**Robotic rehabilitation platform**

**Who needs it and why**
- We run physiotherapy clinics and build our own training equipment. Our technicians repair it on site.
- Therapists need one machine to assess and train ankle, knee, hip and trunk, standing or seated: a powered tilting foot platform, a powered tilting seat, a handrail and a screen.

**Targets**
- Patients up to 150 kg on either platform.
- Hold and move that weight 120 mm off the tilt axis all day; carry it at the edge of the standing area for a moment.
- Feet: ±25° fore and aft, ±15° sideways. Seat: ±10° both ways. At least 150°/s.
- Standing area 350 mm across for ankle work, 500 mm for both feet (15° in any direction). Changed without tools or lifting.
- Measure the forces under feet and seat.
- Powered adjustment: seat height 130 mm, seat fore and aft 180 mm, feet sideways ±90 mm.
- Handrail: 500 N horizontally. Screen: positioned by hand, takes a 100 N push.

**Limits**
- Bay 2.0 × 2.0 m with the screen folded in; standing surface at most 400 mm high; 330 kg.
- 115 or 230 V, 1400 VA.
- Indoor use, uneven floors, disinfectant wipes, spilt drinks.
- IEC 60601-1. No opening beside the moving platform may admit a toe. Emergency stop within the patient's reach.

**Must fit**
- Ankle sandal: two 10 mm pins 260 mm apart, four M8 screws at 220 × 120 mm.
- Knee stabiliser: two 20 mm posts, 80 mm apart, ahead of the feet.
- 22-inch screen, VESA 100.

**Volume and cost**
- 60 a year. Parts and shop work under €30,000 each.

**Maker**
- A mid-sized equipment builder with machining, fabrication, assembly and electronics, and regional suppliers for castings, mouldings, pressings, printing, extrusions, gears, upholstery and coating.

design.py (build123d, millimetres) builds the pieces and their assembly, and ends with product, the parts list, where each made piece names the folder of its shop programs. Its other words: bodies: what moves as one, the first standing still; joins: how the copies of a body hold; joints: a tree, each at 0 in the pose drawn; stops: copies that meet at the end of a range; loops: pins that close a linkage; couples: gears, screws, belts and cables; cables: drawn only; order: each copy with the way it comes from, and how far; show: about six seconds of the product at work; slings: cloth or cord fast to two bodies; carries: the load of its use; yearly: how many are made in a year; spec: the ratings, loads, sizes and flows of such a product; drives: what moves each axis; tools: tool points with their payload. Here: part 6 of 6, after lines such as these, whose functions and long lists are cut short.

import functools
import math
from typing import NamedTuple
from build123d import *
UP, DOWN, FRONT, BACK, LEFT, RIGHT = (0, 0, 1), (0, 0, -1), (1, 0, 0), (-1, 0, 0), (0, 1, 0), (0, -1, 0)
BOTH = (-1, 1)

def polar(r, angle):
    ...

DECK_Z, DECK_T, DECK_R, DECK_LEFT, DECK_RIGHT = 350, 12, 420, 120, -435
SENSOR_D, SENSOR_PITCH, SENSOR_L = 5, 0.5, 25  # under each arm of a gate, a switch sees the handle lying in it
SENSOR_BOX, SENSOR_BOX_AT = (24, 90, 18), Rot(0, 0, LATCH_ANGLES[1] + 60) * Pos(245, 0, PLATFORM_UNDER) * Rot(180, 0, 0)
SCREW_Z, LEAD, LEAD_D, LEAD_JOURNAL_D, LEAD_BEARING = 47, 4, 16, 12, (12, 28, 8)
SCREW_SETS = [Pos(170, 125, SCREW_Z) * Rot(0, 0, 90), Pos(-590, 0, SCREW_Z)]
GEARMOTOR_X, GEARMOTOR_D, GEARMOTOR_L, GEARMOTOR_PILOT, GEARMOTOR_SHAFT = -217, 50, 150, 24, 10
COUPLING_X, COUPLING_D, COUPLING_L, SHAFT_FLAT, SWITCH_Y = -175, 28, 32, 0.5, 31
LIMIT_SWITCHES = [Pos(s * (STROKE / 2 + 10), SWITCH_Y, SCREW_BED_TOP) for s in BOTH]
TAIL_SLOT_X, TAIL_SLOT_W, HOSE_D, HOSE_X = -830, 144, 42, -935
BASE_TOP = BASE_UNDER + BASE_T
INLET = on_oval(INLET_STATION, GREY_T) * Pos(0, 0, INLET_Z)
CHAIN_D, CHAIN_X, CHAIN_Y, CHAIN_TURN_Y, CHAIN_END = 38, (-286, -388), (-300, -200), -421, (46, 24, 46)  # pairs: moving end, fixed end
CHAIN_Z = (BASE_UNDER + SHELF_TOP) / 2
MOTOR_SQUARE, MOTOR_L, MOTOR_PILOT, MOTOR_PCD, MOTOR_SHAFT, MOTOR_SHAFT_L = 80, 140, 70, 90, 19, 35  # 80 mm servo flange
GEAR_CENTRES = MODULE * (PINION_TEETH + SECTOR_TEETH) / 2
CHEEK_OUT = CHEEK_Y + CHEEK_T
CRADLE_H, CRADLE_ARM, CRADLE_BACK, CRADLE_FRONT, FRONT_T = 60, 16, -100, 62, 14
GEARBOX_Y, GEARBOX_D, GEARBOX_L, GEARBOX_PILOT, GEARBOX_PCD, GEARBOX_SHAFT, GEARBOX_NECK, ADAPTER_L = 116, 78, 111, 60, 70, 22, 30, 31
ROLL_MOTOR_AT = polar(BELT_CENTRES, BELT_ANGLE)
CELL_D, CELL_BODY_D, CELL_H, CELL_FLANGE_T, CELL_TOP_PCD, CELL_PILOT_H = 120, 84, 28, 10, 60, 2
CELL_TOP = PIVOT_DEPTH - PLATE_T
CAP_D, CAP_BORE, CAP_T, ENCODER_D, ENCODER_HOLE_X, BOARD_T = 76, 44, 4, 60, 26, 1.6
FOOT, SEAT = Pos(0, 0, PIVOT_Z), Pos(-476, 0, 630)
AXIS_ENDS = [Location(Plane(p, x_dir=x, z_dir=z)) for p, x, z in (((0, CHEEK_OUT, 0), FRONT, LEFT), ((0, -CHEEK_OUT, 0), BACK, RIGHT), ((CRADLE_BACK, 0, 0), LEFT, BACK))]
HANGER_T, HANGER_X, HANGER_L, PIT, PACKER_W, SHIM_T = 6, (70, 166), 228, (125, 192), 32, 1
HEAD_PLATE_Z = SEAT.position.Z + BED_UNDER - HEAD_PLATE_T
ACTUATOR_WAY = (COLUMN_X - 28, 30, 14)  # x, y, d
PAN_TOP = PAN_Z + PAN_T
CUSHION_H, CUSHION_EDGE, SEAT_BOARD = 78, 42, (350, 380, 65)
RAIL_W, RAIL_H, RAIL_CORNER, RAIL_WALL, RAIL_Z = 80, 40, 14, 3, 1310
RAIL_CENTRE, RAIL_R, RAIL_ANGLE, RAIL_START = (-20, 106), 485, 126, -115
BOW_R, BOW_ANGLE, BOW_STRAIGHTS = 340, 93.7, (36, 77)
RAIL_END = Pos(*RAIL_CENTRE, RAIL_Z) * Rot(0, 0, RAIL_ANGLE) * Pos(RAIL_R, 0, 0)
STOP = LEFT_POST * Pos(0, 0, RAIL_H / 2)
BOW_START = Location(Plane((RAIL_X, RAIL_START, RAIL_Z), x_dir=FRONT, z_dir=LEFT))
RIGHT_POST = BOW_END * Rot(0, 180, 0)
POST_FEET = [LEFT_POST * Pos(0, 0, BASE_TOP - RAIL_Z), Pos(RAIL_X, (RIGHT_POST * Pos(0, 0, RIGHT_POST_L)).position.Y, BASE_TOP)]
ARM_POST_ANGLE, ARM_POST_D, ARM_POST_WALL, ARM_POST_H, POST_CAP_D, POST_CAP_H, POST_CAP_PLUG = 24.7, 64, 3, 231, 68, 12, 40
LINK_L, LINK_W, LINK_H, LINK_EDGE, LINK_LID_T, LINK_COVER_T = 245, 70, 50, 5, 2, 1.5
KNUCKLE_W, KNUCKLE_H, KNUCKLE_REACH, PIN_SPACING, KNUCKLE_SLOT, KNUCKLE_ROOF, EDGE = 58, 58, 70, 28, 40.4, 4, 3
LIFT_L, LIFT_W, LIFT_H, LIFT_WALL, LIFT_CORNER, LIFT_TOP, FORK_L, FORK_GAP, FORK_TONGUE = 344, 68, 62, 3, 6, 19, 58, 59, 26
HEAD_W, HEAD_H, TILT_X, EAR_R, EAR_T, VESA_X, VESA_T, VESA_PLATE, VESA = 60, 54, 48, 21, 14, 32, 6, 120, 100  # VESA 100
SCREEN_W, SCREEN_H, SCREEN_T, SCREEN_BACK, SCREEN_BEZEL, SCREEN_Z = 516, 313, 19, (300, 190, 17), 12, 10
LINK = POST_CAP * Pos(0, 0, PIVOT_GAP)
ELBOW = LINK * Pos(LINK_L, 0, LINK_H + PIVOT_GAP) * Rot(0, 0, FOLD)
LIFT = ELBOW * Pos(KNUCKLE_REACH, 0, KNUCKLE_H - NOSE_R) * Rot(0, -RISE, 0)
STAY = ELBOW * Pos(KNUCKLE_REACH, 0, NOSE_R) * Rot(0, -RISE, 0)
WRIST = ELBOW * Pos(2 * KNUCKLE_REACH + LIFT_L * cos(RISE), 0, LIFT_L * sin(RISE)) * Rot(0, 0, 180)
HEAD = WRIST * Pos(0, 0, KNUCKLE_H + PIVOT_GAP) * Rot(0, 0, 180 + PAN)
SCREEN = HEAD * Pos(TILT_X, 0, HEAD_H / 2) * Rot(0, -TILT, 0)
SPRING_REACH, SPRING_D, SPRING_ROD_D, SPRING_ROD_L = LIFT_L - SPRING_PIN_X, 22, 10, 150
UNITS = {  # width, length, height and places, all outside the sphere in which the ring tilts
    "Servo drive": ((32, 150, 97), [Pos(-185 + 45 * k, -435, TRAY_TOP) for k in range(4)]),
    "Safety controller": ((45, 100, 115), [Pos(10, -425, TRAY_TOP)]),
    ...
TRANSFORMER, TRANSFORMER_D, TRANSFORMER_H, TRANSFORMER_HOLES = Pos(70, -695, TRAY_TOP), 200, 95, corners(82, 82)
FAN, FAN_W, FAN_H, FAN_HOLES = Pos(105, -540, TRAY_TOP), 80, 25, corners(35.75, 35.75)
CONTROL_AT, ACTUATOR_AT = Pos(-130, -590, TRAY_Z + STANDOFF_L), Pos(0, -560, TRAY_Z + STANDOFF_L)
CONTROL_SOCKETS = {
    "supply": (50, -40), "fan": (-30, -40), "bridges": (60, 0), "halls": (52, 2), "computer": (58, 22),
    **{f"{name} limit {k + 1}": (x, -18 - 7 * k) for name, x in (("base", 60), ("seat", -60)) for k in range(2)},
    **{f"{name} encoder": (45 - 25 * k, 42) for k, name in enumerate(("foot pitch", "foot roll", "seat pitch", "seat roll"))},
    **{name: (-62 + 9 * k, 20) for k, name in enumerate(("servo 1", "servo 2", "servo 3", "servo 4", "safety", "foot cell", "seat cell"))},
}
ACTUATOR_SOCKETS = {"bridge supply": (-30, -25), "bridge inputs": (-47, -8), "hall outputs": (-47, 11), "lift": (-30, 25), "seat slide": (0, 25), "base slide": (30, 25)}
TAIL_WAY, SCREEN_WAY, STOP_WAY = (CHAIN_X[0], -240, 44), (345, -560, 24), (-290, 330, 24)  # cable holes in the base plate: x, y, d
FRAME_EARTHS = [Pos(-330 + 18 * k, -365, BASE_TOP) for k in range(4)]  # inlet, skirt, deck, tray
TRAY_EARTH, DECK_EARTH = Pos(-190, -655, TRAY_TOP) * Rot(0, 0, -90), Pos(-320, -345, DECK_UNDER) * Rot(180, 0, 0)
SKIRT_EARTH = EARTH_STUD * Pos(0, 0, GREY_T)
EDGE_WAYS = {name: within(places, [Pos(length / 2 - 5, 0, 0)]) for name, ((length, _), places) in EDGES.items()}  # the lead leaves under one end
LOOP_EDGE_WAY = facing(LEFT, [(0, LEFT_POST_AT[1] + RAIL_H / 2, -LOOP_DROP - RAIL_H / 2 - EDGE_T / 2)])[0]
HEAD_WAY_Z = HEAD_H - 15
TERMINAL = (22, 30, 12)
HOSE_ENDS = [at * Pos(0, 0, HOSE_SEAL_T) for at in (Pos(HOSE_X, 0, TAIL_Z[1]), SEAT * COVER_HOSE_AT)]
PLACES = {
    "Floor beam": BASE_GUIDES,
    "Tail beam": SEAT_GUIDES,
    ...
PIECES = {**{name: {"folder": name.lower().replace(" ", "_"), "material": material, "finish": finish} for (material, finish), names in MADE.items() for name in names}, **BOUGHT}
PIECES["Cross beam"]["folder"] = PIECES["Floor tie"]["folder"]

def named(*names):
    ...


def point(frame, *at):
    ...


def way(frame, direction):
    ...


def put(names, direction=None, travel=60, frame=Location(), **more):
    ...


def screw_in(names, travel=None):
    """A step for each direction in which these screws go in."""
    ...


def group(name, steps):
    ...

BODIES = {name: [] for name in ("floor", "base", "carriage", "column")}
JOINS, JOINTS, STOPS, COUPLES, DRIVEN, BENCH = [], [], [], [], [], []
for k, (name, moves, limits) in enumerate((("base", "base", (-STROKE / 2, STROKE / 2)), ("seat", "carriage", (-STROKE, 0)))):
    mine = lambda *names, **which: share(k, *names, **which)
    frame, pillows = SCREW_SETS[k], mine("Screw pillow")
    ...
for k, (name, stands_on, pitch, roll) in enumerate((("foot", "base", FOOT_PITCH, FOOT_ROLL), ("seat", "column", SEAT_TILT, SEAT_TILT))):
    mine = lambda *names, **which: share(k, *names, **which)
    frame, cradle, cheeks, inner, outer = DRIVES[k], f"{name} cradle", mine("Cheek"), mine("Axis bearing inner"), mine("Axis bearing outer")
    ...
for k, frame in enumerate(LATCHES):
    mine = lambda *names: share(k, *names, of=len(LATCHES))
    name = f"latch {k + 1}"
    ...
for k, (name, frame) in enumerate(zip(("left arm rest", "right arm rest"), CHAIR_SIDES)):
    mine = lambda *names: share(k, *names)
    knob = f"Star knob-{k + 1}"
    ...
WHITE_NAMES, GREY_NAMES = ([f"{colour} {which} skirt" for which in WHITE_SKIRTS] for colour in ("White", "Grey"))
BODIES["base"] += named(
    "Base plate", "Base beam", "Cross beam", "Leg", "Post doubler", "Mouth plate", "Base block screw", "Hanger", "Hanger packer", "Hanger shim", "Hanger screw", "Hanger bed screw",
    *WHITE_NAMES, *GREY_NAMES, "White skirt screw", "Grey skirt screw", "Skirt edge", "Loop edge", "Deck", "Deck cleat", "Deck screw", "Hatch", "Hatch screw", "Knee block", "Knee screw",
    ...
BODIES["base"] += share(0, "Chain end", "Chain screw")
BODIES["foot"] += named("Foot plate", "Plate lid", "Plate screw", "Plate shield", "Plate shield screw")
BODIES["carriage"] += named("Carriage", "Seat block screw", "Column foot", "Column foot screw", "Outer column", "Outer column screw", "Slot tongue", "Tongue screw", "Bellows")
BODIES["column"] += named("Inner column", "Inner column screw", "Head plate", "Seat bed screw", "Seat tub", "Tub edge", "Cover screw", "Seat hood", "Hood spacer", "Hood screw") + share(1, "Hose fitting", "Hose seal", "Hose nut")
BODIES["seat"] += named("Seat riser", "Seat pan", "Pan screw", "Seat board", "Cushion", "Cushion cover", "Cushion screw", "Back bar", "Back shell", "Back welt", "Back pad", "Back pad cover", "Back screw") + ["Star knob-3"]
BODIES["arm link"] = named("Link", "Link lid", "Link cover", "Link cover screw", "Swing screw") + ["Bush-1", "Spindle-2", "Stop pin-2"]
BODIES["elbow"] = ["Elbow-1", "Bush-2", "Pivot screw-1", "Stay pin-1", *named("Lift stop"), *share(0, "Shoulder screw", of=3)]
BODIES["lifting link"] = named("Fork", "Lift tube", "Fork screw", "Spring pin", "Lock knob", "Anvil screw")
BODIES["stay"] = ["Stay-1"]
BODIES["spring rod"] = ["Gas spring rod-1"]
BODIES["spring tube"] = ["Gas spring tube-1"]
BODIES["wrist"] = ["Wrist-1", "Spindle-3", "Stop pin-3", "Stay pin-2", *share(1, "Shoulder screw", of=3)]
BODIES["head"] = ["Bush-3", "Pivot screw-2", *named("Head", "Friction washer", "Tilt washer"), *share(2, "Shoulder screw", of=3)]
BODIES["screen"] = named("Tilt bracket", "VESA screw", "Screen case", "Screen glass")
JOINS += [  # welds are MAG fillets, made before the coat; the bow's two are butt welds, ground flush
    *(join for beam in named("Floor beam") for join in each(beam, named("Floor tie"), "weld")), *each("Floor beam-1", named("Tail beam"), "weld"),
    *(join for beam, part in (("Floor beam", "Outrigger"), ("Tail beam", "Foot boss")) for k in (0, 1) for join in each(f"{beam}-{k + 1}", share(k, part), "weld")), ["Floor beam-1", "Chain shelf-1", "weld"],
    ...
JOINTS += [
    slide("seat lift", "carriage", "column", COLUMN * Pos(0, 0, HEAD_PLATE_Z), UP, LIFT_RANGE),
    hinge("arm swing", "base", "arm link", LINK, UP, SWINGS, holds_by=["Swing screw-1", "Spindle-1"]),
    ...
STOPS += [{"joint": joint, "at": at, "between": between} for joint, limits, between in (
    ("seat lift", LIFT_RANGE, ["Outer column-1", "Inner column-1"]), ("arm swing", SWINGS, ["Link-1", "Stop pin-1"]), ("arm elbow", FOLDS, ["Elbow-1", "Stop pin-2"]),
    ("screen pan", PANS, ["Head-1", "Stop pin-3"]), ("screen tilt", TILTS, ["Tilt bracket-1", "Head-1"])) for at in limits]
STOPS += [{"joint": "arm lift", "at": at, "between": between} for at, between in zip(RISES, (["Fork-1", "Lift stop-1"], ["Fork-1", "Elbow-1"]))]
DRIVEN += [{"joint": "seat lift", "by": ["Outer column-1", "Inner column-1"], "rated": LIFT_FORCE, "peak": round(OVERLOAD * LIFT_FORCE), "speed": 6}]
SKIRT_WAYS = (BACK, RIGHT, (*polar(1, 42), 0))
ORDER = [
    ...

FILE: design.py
    group("head", [
        put("Head-1"), put("Bush-3", DOWN, 40), *(put(name, UP, 10, at) for name, at in zip(named("Friction washer"), PLACES["Friction washer"])), put("@screen", FRONT, 80, HEAD),
        *(put(name, UP, 20, at) for name, at in zip(named("Tilt washer"), PLACES["Tilt washer"])), *screw_in(named("Shoulder screw")[4:], 30)]),

    put("@floor frame"), put(named("Limit switch"), UP), *screw_in(named("Switch screw"), 80), put(named("Base guide", "Seat guide"), UP), *screw_in(named("Base guide screw", "Seat guide screw")),
    *(put([f"Guide block-{n}" for n in numbers], direction, travel) for numbers, direction, travel in (((1, 3), LEFT, 220), ((2, 4), RIGHT, 220), ((5, 6), FRONT, 220), ((7, 8), FRONT, 120))),
    put("@base screw set", UP, 80), put("@seat screw set", UP, 80), *screw_in(named("Pillow screw")),
    put("Carriage-1", UP), put("@base frame", UP), *screw_in(named("Base block screw", "Seat block screw", "Nut bracket screw")),
    put("Tongue rest-1", UP, 100), *screw_in(named("Rest screw")), put("@tray", UP, 240), *screw_in(named("Tray screw"), 230), put("@foot drive", UP, 300), *screw_in(named("Hanger screw"), 230),
    put(named("Motor supply", "Logic supply", "Brake resistor") + named("Earth lug")[:4], UP, 270), *screw_in(named("Unit screw")[-6:] + named("Earth screw")[:4], 270),
    put("@handrail", UP, 270), *screw_in(named("Post foot screw")),
    put("@foot plate", UP, 130), *screw_in(named("Plate screw")), put("Plate lid-1", UP), put("@deck", path=[[0, 0, 145], [0, -1450, 0]]),
    *(put(name, direction, 720) for names in (["Grey rear skirt-1", "@right skirt", "Grey front skirt-1"], named(*WHITE_NAMES)) for name, direction in zip(names, SKIRT_WAYS)), *screw_in(named("Grey skirt screw", "White skirt screw")),
    put("Skirt edge-1", BACK, 20),
    put("Mains inlet-1", BACK, 80), *screw_in(named("Inlet screw")),
    put("@column", path=[[0, 0, 1], [-820, 0, 0]]), *screw_in(named("Column foot screw")), put("@tail cover", BACK, 620), *screw_in(named("Tail screw")),
    put("Bellows-1", UP, 30), put("Bellows strip-1", UP), *screw_in(named("Strip screw")),
    put("Seat riser-1", UP), put("Seat pan-1", UP), *screw_in(named("Pan screw")), put("@cushion", UP, 100), *screw_in(named("Cushion screw")),
    put("@left arm rest", LEFT, 140), put("@right arm rest", RIGHT, 140), put("@back rest", BACK, 130), *screw_in(named("Star knob"), 20),
    put("@post cap", UP), *screw_in(named("Post cap screw")), put("@arm link", UP), *screw_in(named("Swing screw")),
    put("@lifting link", UP), put("@head", UP), *screw_in(named("Pivot screw")),
]


# ---------------------------------------------------------------- cables
def bent(d, *runs):
    """A way along straight runs, each (body, corner, corner, ...), bent round the corners."""
    stations = [(body, Vector(p)) for body, *points in runs for p in points]
    through = []
    for k, (body, p) in enumerate(stations):
        before, after = p - stations[max(k - 1, 0)][1], stations[min(k + 1, len(stations) - 1)][1] - p
        if not before.length or not after.length:
            through.append((body, p, before + after))
            continue
        reach = min(max(4 * d * math.tan(math.radians(before.get_angle(after)) / 2), 8), *(0.48 * leg.length if 0 < k + s < len(stations) - 1 else 0.95 * leg.length for leg, s in ((before, -1), (after, 1))))
        through += [(body, p - before.normalized() * reach, before), (body, p + after.normalized() * reach, after)]
    return [(body, p, heading.normalized()) for body, p, heading in through]


def along(d, stations, finish="black rubber"):
    return {"d": d, "finish": finish, "through": [[body, [round(v, 1) for v in p], [round(v, 3) for v in heading]] for body, p, heading in stations]}


def cable(d, *runs, **more):
    return along(d, bent(d, *runs), **more)


def terminal(name, k=0, dx=0, dy=0):
    size, places = UNITS[name]
    return point(places[k], dx, dy, size[2] + TERMINAL[2])


def rise(p, z):
    return [p, (p[0], p[1], z)]


def jumper(d, a, b, z, **more):
    return cable(d, ("base", *rise(a, z), *rise(b, z)[::-1]), **more)


def socket(name):
    board, sockets = (CONTROL_AT, CONTROL_SOCKETS) if name in CONTROL_SOCKETS else (ACTUATOR_AT, ACTUATOR_SOCKETS)
    return point(board, *sockets[name], BOARD_T + 1)


def at(frame, *points):
    return [point(frame, *p) for p in points]


LUG_END = (0, -19, 3)


def earth_wire(lug, *points):
    return cable(3, ("base", *at(lug, LUG_END, (0, -45, 4)), *points), finish="#58a028 plastic")


ON_TRANSFORMER = point(TRANSFORMER, 0, 0, TRANSFORMER_H + TERMINAL[2])
ENCODER_PLUG, CELL_PLUG = CAP_T + BOARD_T + 1, (-CELL_BODY_D / 2, 0, CELL_TOP - 9)
PITCH_PLUG, ROLL_PLUG = (-MOTOR_SQUARE / 2, GEARBOX_Y - GEARBOX_L - 100, -GEAR_CENTRES), (-38, ROLL_MOTOR_AT[0], ROLL_MOTOR_AT[1] - MOTOR_SQUARE / 2)
CHAIN = bent(CHAIN_D, ("base", *((CHAIN_X[0], y, CHAIN_Z) for y in (CHAIN_Y[0] + CHAIN_END[1] / 2, CHAIN_TURN_Y))),
             ("floor", *((CHAIN_X[1], y, CHAIN_Z) for y in (CHAIN_TURN_Y, CHAIN_Y[1] + CHAIN_END[1] / 2))))
HOSE = bent(HOSE_D, ("floor", *at(HOSE_ENDS[0], (0, 0, 6), (0, 0, 60)), (HOSE_X - 55, -10, 370)),  # 630 long; with the seat at its highest, 570 are needed
            ("column", (HOSE_X + 55, -30, 500), *at(HOSE_ENDS[1], (0, 0, 115), (0, 0, 6))))
LOOM = {  # each cable's diameter, and its place beside the others in chain and hose
    "servo 1": (12, -6.5, -5), "servo 2": (12, 6.5, -5), "lift": (5, 0, 3), "seat pitch encoder": (4, -5, 4), "seat roll encoder": (4, 5, 4), "seat cell": (4, -10, 4), "Tub edge": (3, 10, 4),
    "seat slide": (5, 0, 9), "base slide": (5, -6, 9), "seat limit 1": (3, 5, 8), "seat limit 2": (3, 9, 8), "base limit 1": (3, -11, 8), "base limit 2": (3, -3, 13), "Tail edge 1": (3, 1, 14), "Tail edge 2": (3, 5, 12)}


def inside(conduit, normal, a, b):
    return [(body, p + Vector(normal).cross(heading) * a + Vector(normal) * b, heading) for body, p, heading in conduit]


def through_chain(name, source, *runs):
    """From the electronics down through the base plate, along the energy chain, and on in the floor frame."""
    d, a, b = LOOM[name]
    lane, down, chain = 304 - 4 * list(LOOM).index(name), (TAIL_WAY[0] + a, TAIL_WAY[1] - b), inside(CHAIN, UP, a, b)
    first, last = chain[0][1], chain[-1][1]
    return [*bent(d, ("base", *rise(source, lane), (*down, lane), (*down, first.Z), first)), *chain[1:-1], *bent(d, ("floor", last, last + Vector(LEFT) * 20), *runs)]


def to_floor(name, source, *points):
    return along(LOOM[name][0], through_chain(name, source, ("floor", *points)))


def down_the_tail(name, z):
    """The motor cables lie outside the right tail beam, the thin ones inside it."""
    if LOOM[name][0] > 6:
        return [(-365, -91, z + 14), (-450, -91, z), (-840, -91, z), (-895, -84, z + 36)]
    return [(-380, -120, 58), (-372, -33.5, 58), (-450, -33.5, z), (-890, -33.5, z)]


def to_seat(name, source, z, *runs):
    """On through the hose into the seat's cover."""
    d, a, b = LOOM[name]
    hose = inside(HOSE, LEFT, a, b)
    first, (body, last, heading) = hose[0][1], hose[-1]
    return along(d, [*through_chain(name, source, ("floor", *down_the_tail(name, z), *[(-905, -33.5, 86)] * (d < 6), (first.X, first.Y, 92), first)), *hose[1:-1], *bent(d, (body, last, last + heading * 32), *runs)])

def to_foot(d, source, x, lane, *runs, **more):
    """Between the units, off the tray, and low along the base plate, under all that the shields sweep."""
    return cable(d, ("base", *rise(source, lane), (-23, -518, lane), (-23, -325, lane), (x, -305, BASE_TOP + d), (x, -PIT[1] - 5, BASE_TOP + d)), *runs, **more)


def on_safety(k):
    return terminal("Safety controller", 0, 4 * (k % 5) - 8, 6 * (k // 5) - 12)


def round_the_ring(start, end, r, z):
    """The shorter way from one place under the ring to another, between its bowl and its shield."""
    first, last = (math.degrees(math.atan2(p[1], p[0])) for p in (start, end))
    turn = (last - first + 180) % 360 - 180
    steps = math.ceil(abs(turn) / 20)
    return [*rise(start, z), *((*polar(r, first + turn * k / steps), z) for k in range(1, steps)), *rise(end, z)[::-1]]


BOW_POINTS = [point(BOW_START * Pos(0, BOW_R, -BOW_STRAIGHTS[0]) * Rot(angle, 0, 0), 0, -BOW_R, 0) for angle in (85, 68, 51, 34, 17, 0)]
RAIL_POINTS = [point(Pos(*RAIL_CENTRE, RAIL_Z - 5), *polar(RAIL_R, a), 0) for a in (0, 12, ARM_POST_ANGLE)]
# Supply rails
#   mains 115/230 V, 1400 VA: inlet (fuses, switch, filter) > isolating transformer > both supplies
#   earth: inlet > its own screw in the base plate; three bonds from there to the inlet's skirt, the deck and the tray
#   48 V, 21 A: motor supply > buffer capacitor > two contactors in series > four servo drives and the braking resistor (4 mm2);
#     the capacitor gives 2 kW more for a second as it falls to 40 V, and the controller keeps the mean within the supply's 1000 W
#   24 V, 13 A: logic supply > control board, safety controller, computer and screen; through both contactors > actuator board
# Loads
#   each tilt motor, its brake and its encoder: its own servo drive, by one hybrid cable (20 A)
#   four output encoders (3.3 V, SPI), two load cells (24 V, CAN), four limit switches, fan: control board
#   two slide gearmotors and the lifting column (2.5 A each) and their Hall encoders (5 V): the three bridges of the actuator board, by one six-core cable each
#   safety controller, inputs: the stop button's two break contacts, six latch switches, five safety edges, and each contactor's mirror contact
#     outputs: each contactor's coil, and two channels of safe torque off to each servo drive; it tells the control board by CAN whether the ring is on the plate
#     a pressed safety edge stops the slides and the lift, which may then only back off
CABLES = [
    cable(7, ("base", point(INLET, -62, 0, 4), (-290, -345, 140), (-235, -560, 245), (ON_TRANSFORMER[0] - 6, ON_TRANSFORMER[1], 245), (ON_TRANSFORMER[0] - 6, *ON_TRANSFORMER[1:]))),
    earth_wire(FRAME_EARTHS[0], (-330, -415, 125), (-325, -350, 124), point(INLET, -62, 15, -6)),
    earth_wire(FRAME_EARTHS[1], (-345, -450, 90), (-350, -560, 90), *at(SKIRT_EARTH, (0, -40, 6), LUG_END)),
    earth_wire(FRAME_EARTHS[2], (-294, -425, 130), (-335, -275, 310), *at(DECK_EARTH, (0, -50, 6), LUG_END)),
    earth_wire(FRAME_EARTHS[3], (-268, -440, 125), (-262, -640, 125), *at(TRAY_EARTH, (0, -45, 8), LUG_END)),
    jumper(6, (ON_TRANSFORMER[0] + 5, ON_TRANSFORMER[1] + 8, ON_TRANSFORMER[2]), terminal("Motor supply", dy=-9), 268),
    jumper(6, (ON_TRANSFORMER[0] + 5, ON_TRANSFORMER[1] - 8, ON_TRANSFORMER[2]), terminal("Logic supply", dy=-9), 276),
    jumper(7, terminal("Motor supply", dy=8), terminal("Buffer capacitor", dy=8), 256, finish="#c03020 plastic"),
    jumper(7, terminal("Buffer capacitor", dy=-8), terminal("Contactor", 1, 5, 8), 244, finish="#c03020 plastic"),
    jumper(7, terminal("Contactor", 1, -5, 8), terminal("Contactor", 0, 5, 8), 238, finish="#c03020 plastic"),
    *(jumper(6, terminal("Contactor", dx=-6, dy=9 - 6 * k), terminal("Servo drive", 3 - k, 5, -9), 272 + 7 * k, finish="#c03020 plastic") for k in range(4)),
    jumper(5, terminal("Servo drive", 0, -6, -9), terminal("Brake resistor"), 245),
    cable(5, ("base", *rise(terminal("Logic supply", dx=-5, dy=8), 306), (235, -560, 306), *rise(socket("supply"), 306)[::-1])),
    cable(4, ("base", *rise(terminal("Logic supply", dx=5, dy=8), 314), (245, -570, 314), *rise(terminal("Computer", dx=6), 314)[::-1])),
    jumper(4, terminal("Logic supply", dx=-5), on_safety(0), 264),
    jumper(5, terminal("Logic supply", dx=5), terminal("Contactor", 1, 6, 0), 250),
    jumper(5, terminal("Contactor", 1, -6, 0), terminal("Contactor", 0, 6, 0), 230),
    jumper(5, terminal("Contactor", 0, 0, -10), socket("bridge supply"), 228),
    *(jumper(4, on_safety(1 + k), terminal("Contactor", k, 6, -9), 256 + 5 * k, finish="#e0c010 plastic") for k in range(2)),
    *(jumper(4, on_safety(5 + k), terminal("Servo drive", k, 5, -2), 254 + 4 * k, finish="#e0c010 plastic") for k in range(4)),
    jumper(4, socket("safety"), on_safety(3), 258, finish="#6a3d9a plastic"),
    jumper(3, socket("bridges"), socket("bridge inputs"), 150, finish="#808080 plastic"),
    jumper(3, socket("halls"), socket("hall outputs"), 156, finish="#808080 plastic"),
    jumper(3, socket("fan"), point(FAN, -38, -30, FAN_H), 162),
    jumper(4, socket("computer"), terminal("Computer", dx=-6, dy=-8), 205, finish="#808080 plastic"),
    *(jumper(4, socket(f"servo {k + 1}"), terminal("Servo drive", k, -5, -2), 238, finish="#6a3d9a plastic") for k in range(4)),
    # foot drive
    *(cable(LOOM["servo 1"][0], ("base", *rise(top, 268), (top[0], -348, 268), (top[0], -305, BASE_TOP + 12)), *runs, finish="#e07818 plastic") for top, *runs in (
        (terminal("Servo drive", 2, 0, 9), ("base", (-106, -170, BASE_TOP + 12), (-100, -120, BASE_TOP + 18), *at(FOOT, (-85, *PITCH_PLUG[1:]), PITCH_PLUG))),
        (terminal("Servo drive", 3, 0, 9), ("base", (-90, -205, BASE_TOP + 12), (-91, -148, BASE_TOP + 12)), ("foot cradle", *at(FOOT, (-66, -124, -112), (-48, ROLL_PLUG[1], -96), ROLL_PLUG))))),
    to_foot(4, socket("foot pitch encoder"), 10, 175, ("base", *at(FOOT * AXIS_ENDS[1], (0, 40, 22), (0, 0, 22), (0, 0, ENCODER_PLUG)))),
    to_foot(4, socket("foot roll encoder"), -118, 181, ("base", (-122, -90, 98)), ("foot cradle", *at(FOOT * AXIS_ENDS[2], (-40, -40, 45), (0, 0, 38), (0, 0, ENCODER_PLUG)))),
    to_foot(4, socket("foot cell"), -124, 187, ("base", (-130, -90, 98)), ("foot cradle", *at(FOOT, (-150, -45, -30), (-125, -20, 55))), ("foot", *at(FOOT, (-105, 0, CELL_PLUG[2]), CELL_PLUG))),
    # latch switches; the box's cable hangs in a loop, for the ring's tilt
    *(cable(2.5, ("base", *round_the_ring(point(switch, 0, 0, SENSOR_L), point(SENSOR_BOX_AT, 4, 10 * k - 25, SENSOR_BOX[2]), 260 + 4 * (k % 3), 296 - 4 * (k % 2)))) for k, switch in enumerate(PLACES["Latch switch"])),
    cable(5, ("base", *at(SENSOR_BOX_AT, (6, 31, SENSOR_BOX[2]), (25, 31, 50), (25, 31, 125), (-10, 60, 200), (25, 85, 232), (80, 85, 200)), (20, -345, 262), *rise(on_safety(20), 262)[::-1])),
    # slides and tail, through the energy chain
    along(CHAIN_D, CHAIN, "black plastic"),
    to_floor("base slide", socket("base slide"), (-345, -160, 40), (-300, -158, 11), (-190, -158, 11), (100, -165, 35), point(SCREW_SETS[0], -295, GEARMOTOR_D / 2 - 2, 0)),
    *(to_floor(f"base limit {k + 1}", socket(f"base limit {k + 1}"), (-345, -152 + 4 * k, 40), (-300, -152 + 4 * k, 11), (-190, -152 + 4 * k, 11), (125, -125, 30),
               *at(SCREW_SETS[0] * switch, (-40, 4 * k, 17), (-13, 0, 6))) for k, switch in enumerate(LIMIT_SWITCHES)),
    to_floor("seat slide", socket("seat slide"), *down_the_tail("seat slide", 28), (-920, -45, SCREW_Z), point(SCREW_SETS[1], -330, 2 - GEARMOTOR_D / 2, 0)),
    *(to_floor(f"seat limit {k + 1}", socket(f"seat limit {k + 1}"), (-362 + 4 * k, -120, 56), (-362 + 4 * k, SWITCH_Y + 3, 56), *at(SCREW_SETS[1] * switch, (36, 3, 21 - 4 * k), (13, 0, 6)))
      for k, switch in enumerate(LIMIT_SWITCHES)),
    *(to_floor(f"Tail edge {k + 1}", on_safety(21 + k), (-384, -130, 68), *((x, s * 92, z) for x, z in ((-384, 68), (-398, 68), (-398, 118))), *at(hole, (0, 0, -9), (0, 0, 0)))
      for k, (s, hole) in enumerate(zip(BOTH, EDGE_WAYS["Tail edge"]))),
    # seat drive and lift, on through the hose
    along(HOSE_D, HOSE, "black plastic"),
    to_seat("servo 1", terminal("Servo drive", 0, 0, 9), 41, ("column", *at(SEAT, (-78, *PITCH_PLUG[1:]), PITCH_PLUG))),
    to_seat("servo 2", terminal("Servo drive", 1, 0, 9), 54, ("seat cradle", *at(SEAT, (-72, -72, -108), (-48, ROLL_PLUG[1], -92), ROLL_PLUG))),
    to_seat("lift", socket("lift"), 34, ("column", *at(SEAT, (-80, -10, -120)), (*ACTUATOR_WAY[:2], HEAD_PLATE_Z + 55), (*ACTUATOR_WAY[:2], HEAD_PLATE_Z))),
    to_seat("seat pitch encoder", socket("seat pitch encoder"), 40, ("column", *at(SEAT, (-100, -120, -110), (-92, -186, -95), (-40, -189, -30), (0, -CHEEK_OUT - ENCODER_PLUG - 3, 0)))),
    to_seat("seat roll encoder", socket("seat roll encoder"), 45, ("seat cradle", *at(SEAT, (-95, -20, -85), (-113, -5, -45), (CRADLE_BACK - ENCODER_PLUG - 3, 0, 0)))),
    to_seat("seat cell", socket("seat cell"), 50, ("seat cradle", *at(SEAT, (-95, -48, -80), (-110, -46, -35), (-110, -40, 40))), ("seat", *at(SEAT, (-108, -10, CELL_PLUG[2]), CELL_PLUG))),
    to_seat("Tub edge", on_safety(23), 55, ("column", *at(SEAT, (-112, -135, -150), (-60, -145, -156), (70, -145, -156), (116, -140, -156), (116, -135, -182), (92, -135, -182)), point(EDGE_WAYS["Tub edge"][0]))),
    cable(3, ("base", *rise(on_safety(24), 302), (-330, -200, 302), *at(EDGE_WAYS["Skirt edge"][0], (0, 0, -30), (0, 0, 0)))),
    # stop button and the loop's edge, up the left post
    *(cable(d, ("base", *rise(on_safety(15 + k), 284 + 6 * k), (-342 + 6 * k, -225, 284 + 6 * k), (-345 + 6 * k, -215, 86), (-345 + 6 * k, 230, 86), (STOP_WAY[0] + 6 * k - 3, STOP_WAY[1], 108),
                (STOP_WAY[0] + 6 * k - 3, STOP_WAY[1], 56), *at(POST_FEET[0], (-75, 5 * k - 2, -24), (0, 5 * k - 2, -24)), *ends))
      for k, (d, *ends) in enumerate(((5, point(STOP, 0, 0, -24)), (3, *at(RAIL_END * LOOP_EDGE_WAY, (0, 0, -16), (0, 0, 3)))))),
    # screen, up the right post and through bow, rail and arm
    cable(6, ("base", *rise(terminal("Computer", dx=-6, dy=8), 236), (*SCREEN_WAY[:2], 236), (*SCREEN_WAY[:2], 52), *at(POST_FEET[1], (-85, 0, -29), (0, 0, -29), (0, 0, 50)),
              *at(RIGHT_POST, (0, 0, 90), (0, 0, -38)), *BOW_POINTS, point(BOW_START, 0, 0, 60), *RAIL_POINTS),
          ("arm link", *at(LINK, (0, 0, 39), (80, 0, 39), (150, 0, 9), (LINK_L, 0, 9))), ("elbow", *at(ELBOW, (0, 0, KNUCKLE_H - 18), (56, 0, KNUCKLE_H - 20))),
          ("lifting link", *at(LIFT, (35, 15, -6), (LIFT_L - 110, 15, -14), (LIFT_L - 50, 12, -14))), ("wrist", *at(WRIST, (62, 0, 28), (40, 0, 19), (0, 0, 18))),
          ("head", *at(HEAD, (0, 0, HEAD_WAY_Z + 2), (TILT_X + 10, 0, HEAD_WAY_Z))), ("screen", point(SCREEN, VESA_X + VESA_T, 0, SCREEN_Z))),
]

PATIENT_KG = 150
product = {
    "name": "Two-platform rehabilitation robot",
    "yearly": 60,
    "pieces": PIECES,
    "bodies": BODIES,
    "joins": JOINS,
    "joints": JOINTS,
    "stops": STOPS,
    "loops": [{"between": ["stay", "wrist"], "at": point(STAY, LIFT_L, 0, 0), "axis": way(LIFT, LEFT)},
              {"between": ["spring tube", "lifting link"], "at": point(LIFT, SPRING_REACH, 0, 0), "axis": way(LIFT, LEFT)}],
    "couples": COUPLES,
    "drives": DRIVEN,
    "tools": [{"on": "Foot plate-1", "at": [0, 0, DECK_Z], "payload_kg": PATIENT_KG}, {"on": "Seat pan-1", "at": point(SEAT, 0, 0, PAN_TOP + CUSHION_H), "payload_kg": PATIENT_KG}],
    "slings": [["Bellows-1", "floor", "carriage"]],
    "cables": CABLES,
    "order": ORDER,
    "carries": [{"on": ["Foot plate-1"], "newtons": 1470}, {"on": ["Cushion cover-1"], "newtons": 1470}],
    "show": [
        {"move": {"seat lift": 60, "base slide": 60, "seat slide": -60}, "seconds": 1},
        {"move": {"foot pitch": 22, "seat pitch": -10, "screen pan": 15}, "seconds": 0.9},
        {"move": {"foot pitch": 0, "foot roll": 16, "seat pitch": 0, "seat roll": 11}, "seconds": 0.8},
        {"move": {"foot pitch": -22, "foot roll": 0, "seat pitch": 10, "seat roll": 0, "arm lift": 12}, "seconds": 0.8},
        {"move": {"foot pitch": 0, "foot roll": -16, "seat pitch": 0, "seat roll": -11}, "seconds": 0.8},
        {"move": {"foot roll": 0, "seat roll": 0, "seat slide": -200, "base slide": -70, "seat lift": 100}, "seconds": 1.2},
        {"move": {"seat slide": 0, "base slide": 0, "seat lift": 0, "arm lift": 0, "screen pan": 0}, "seconds": 1.2},
    ],
    "spec": {"grams": 290000, "volts": 230, "watts": 1400},
}
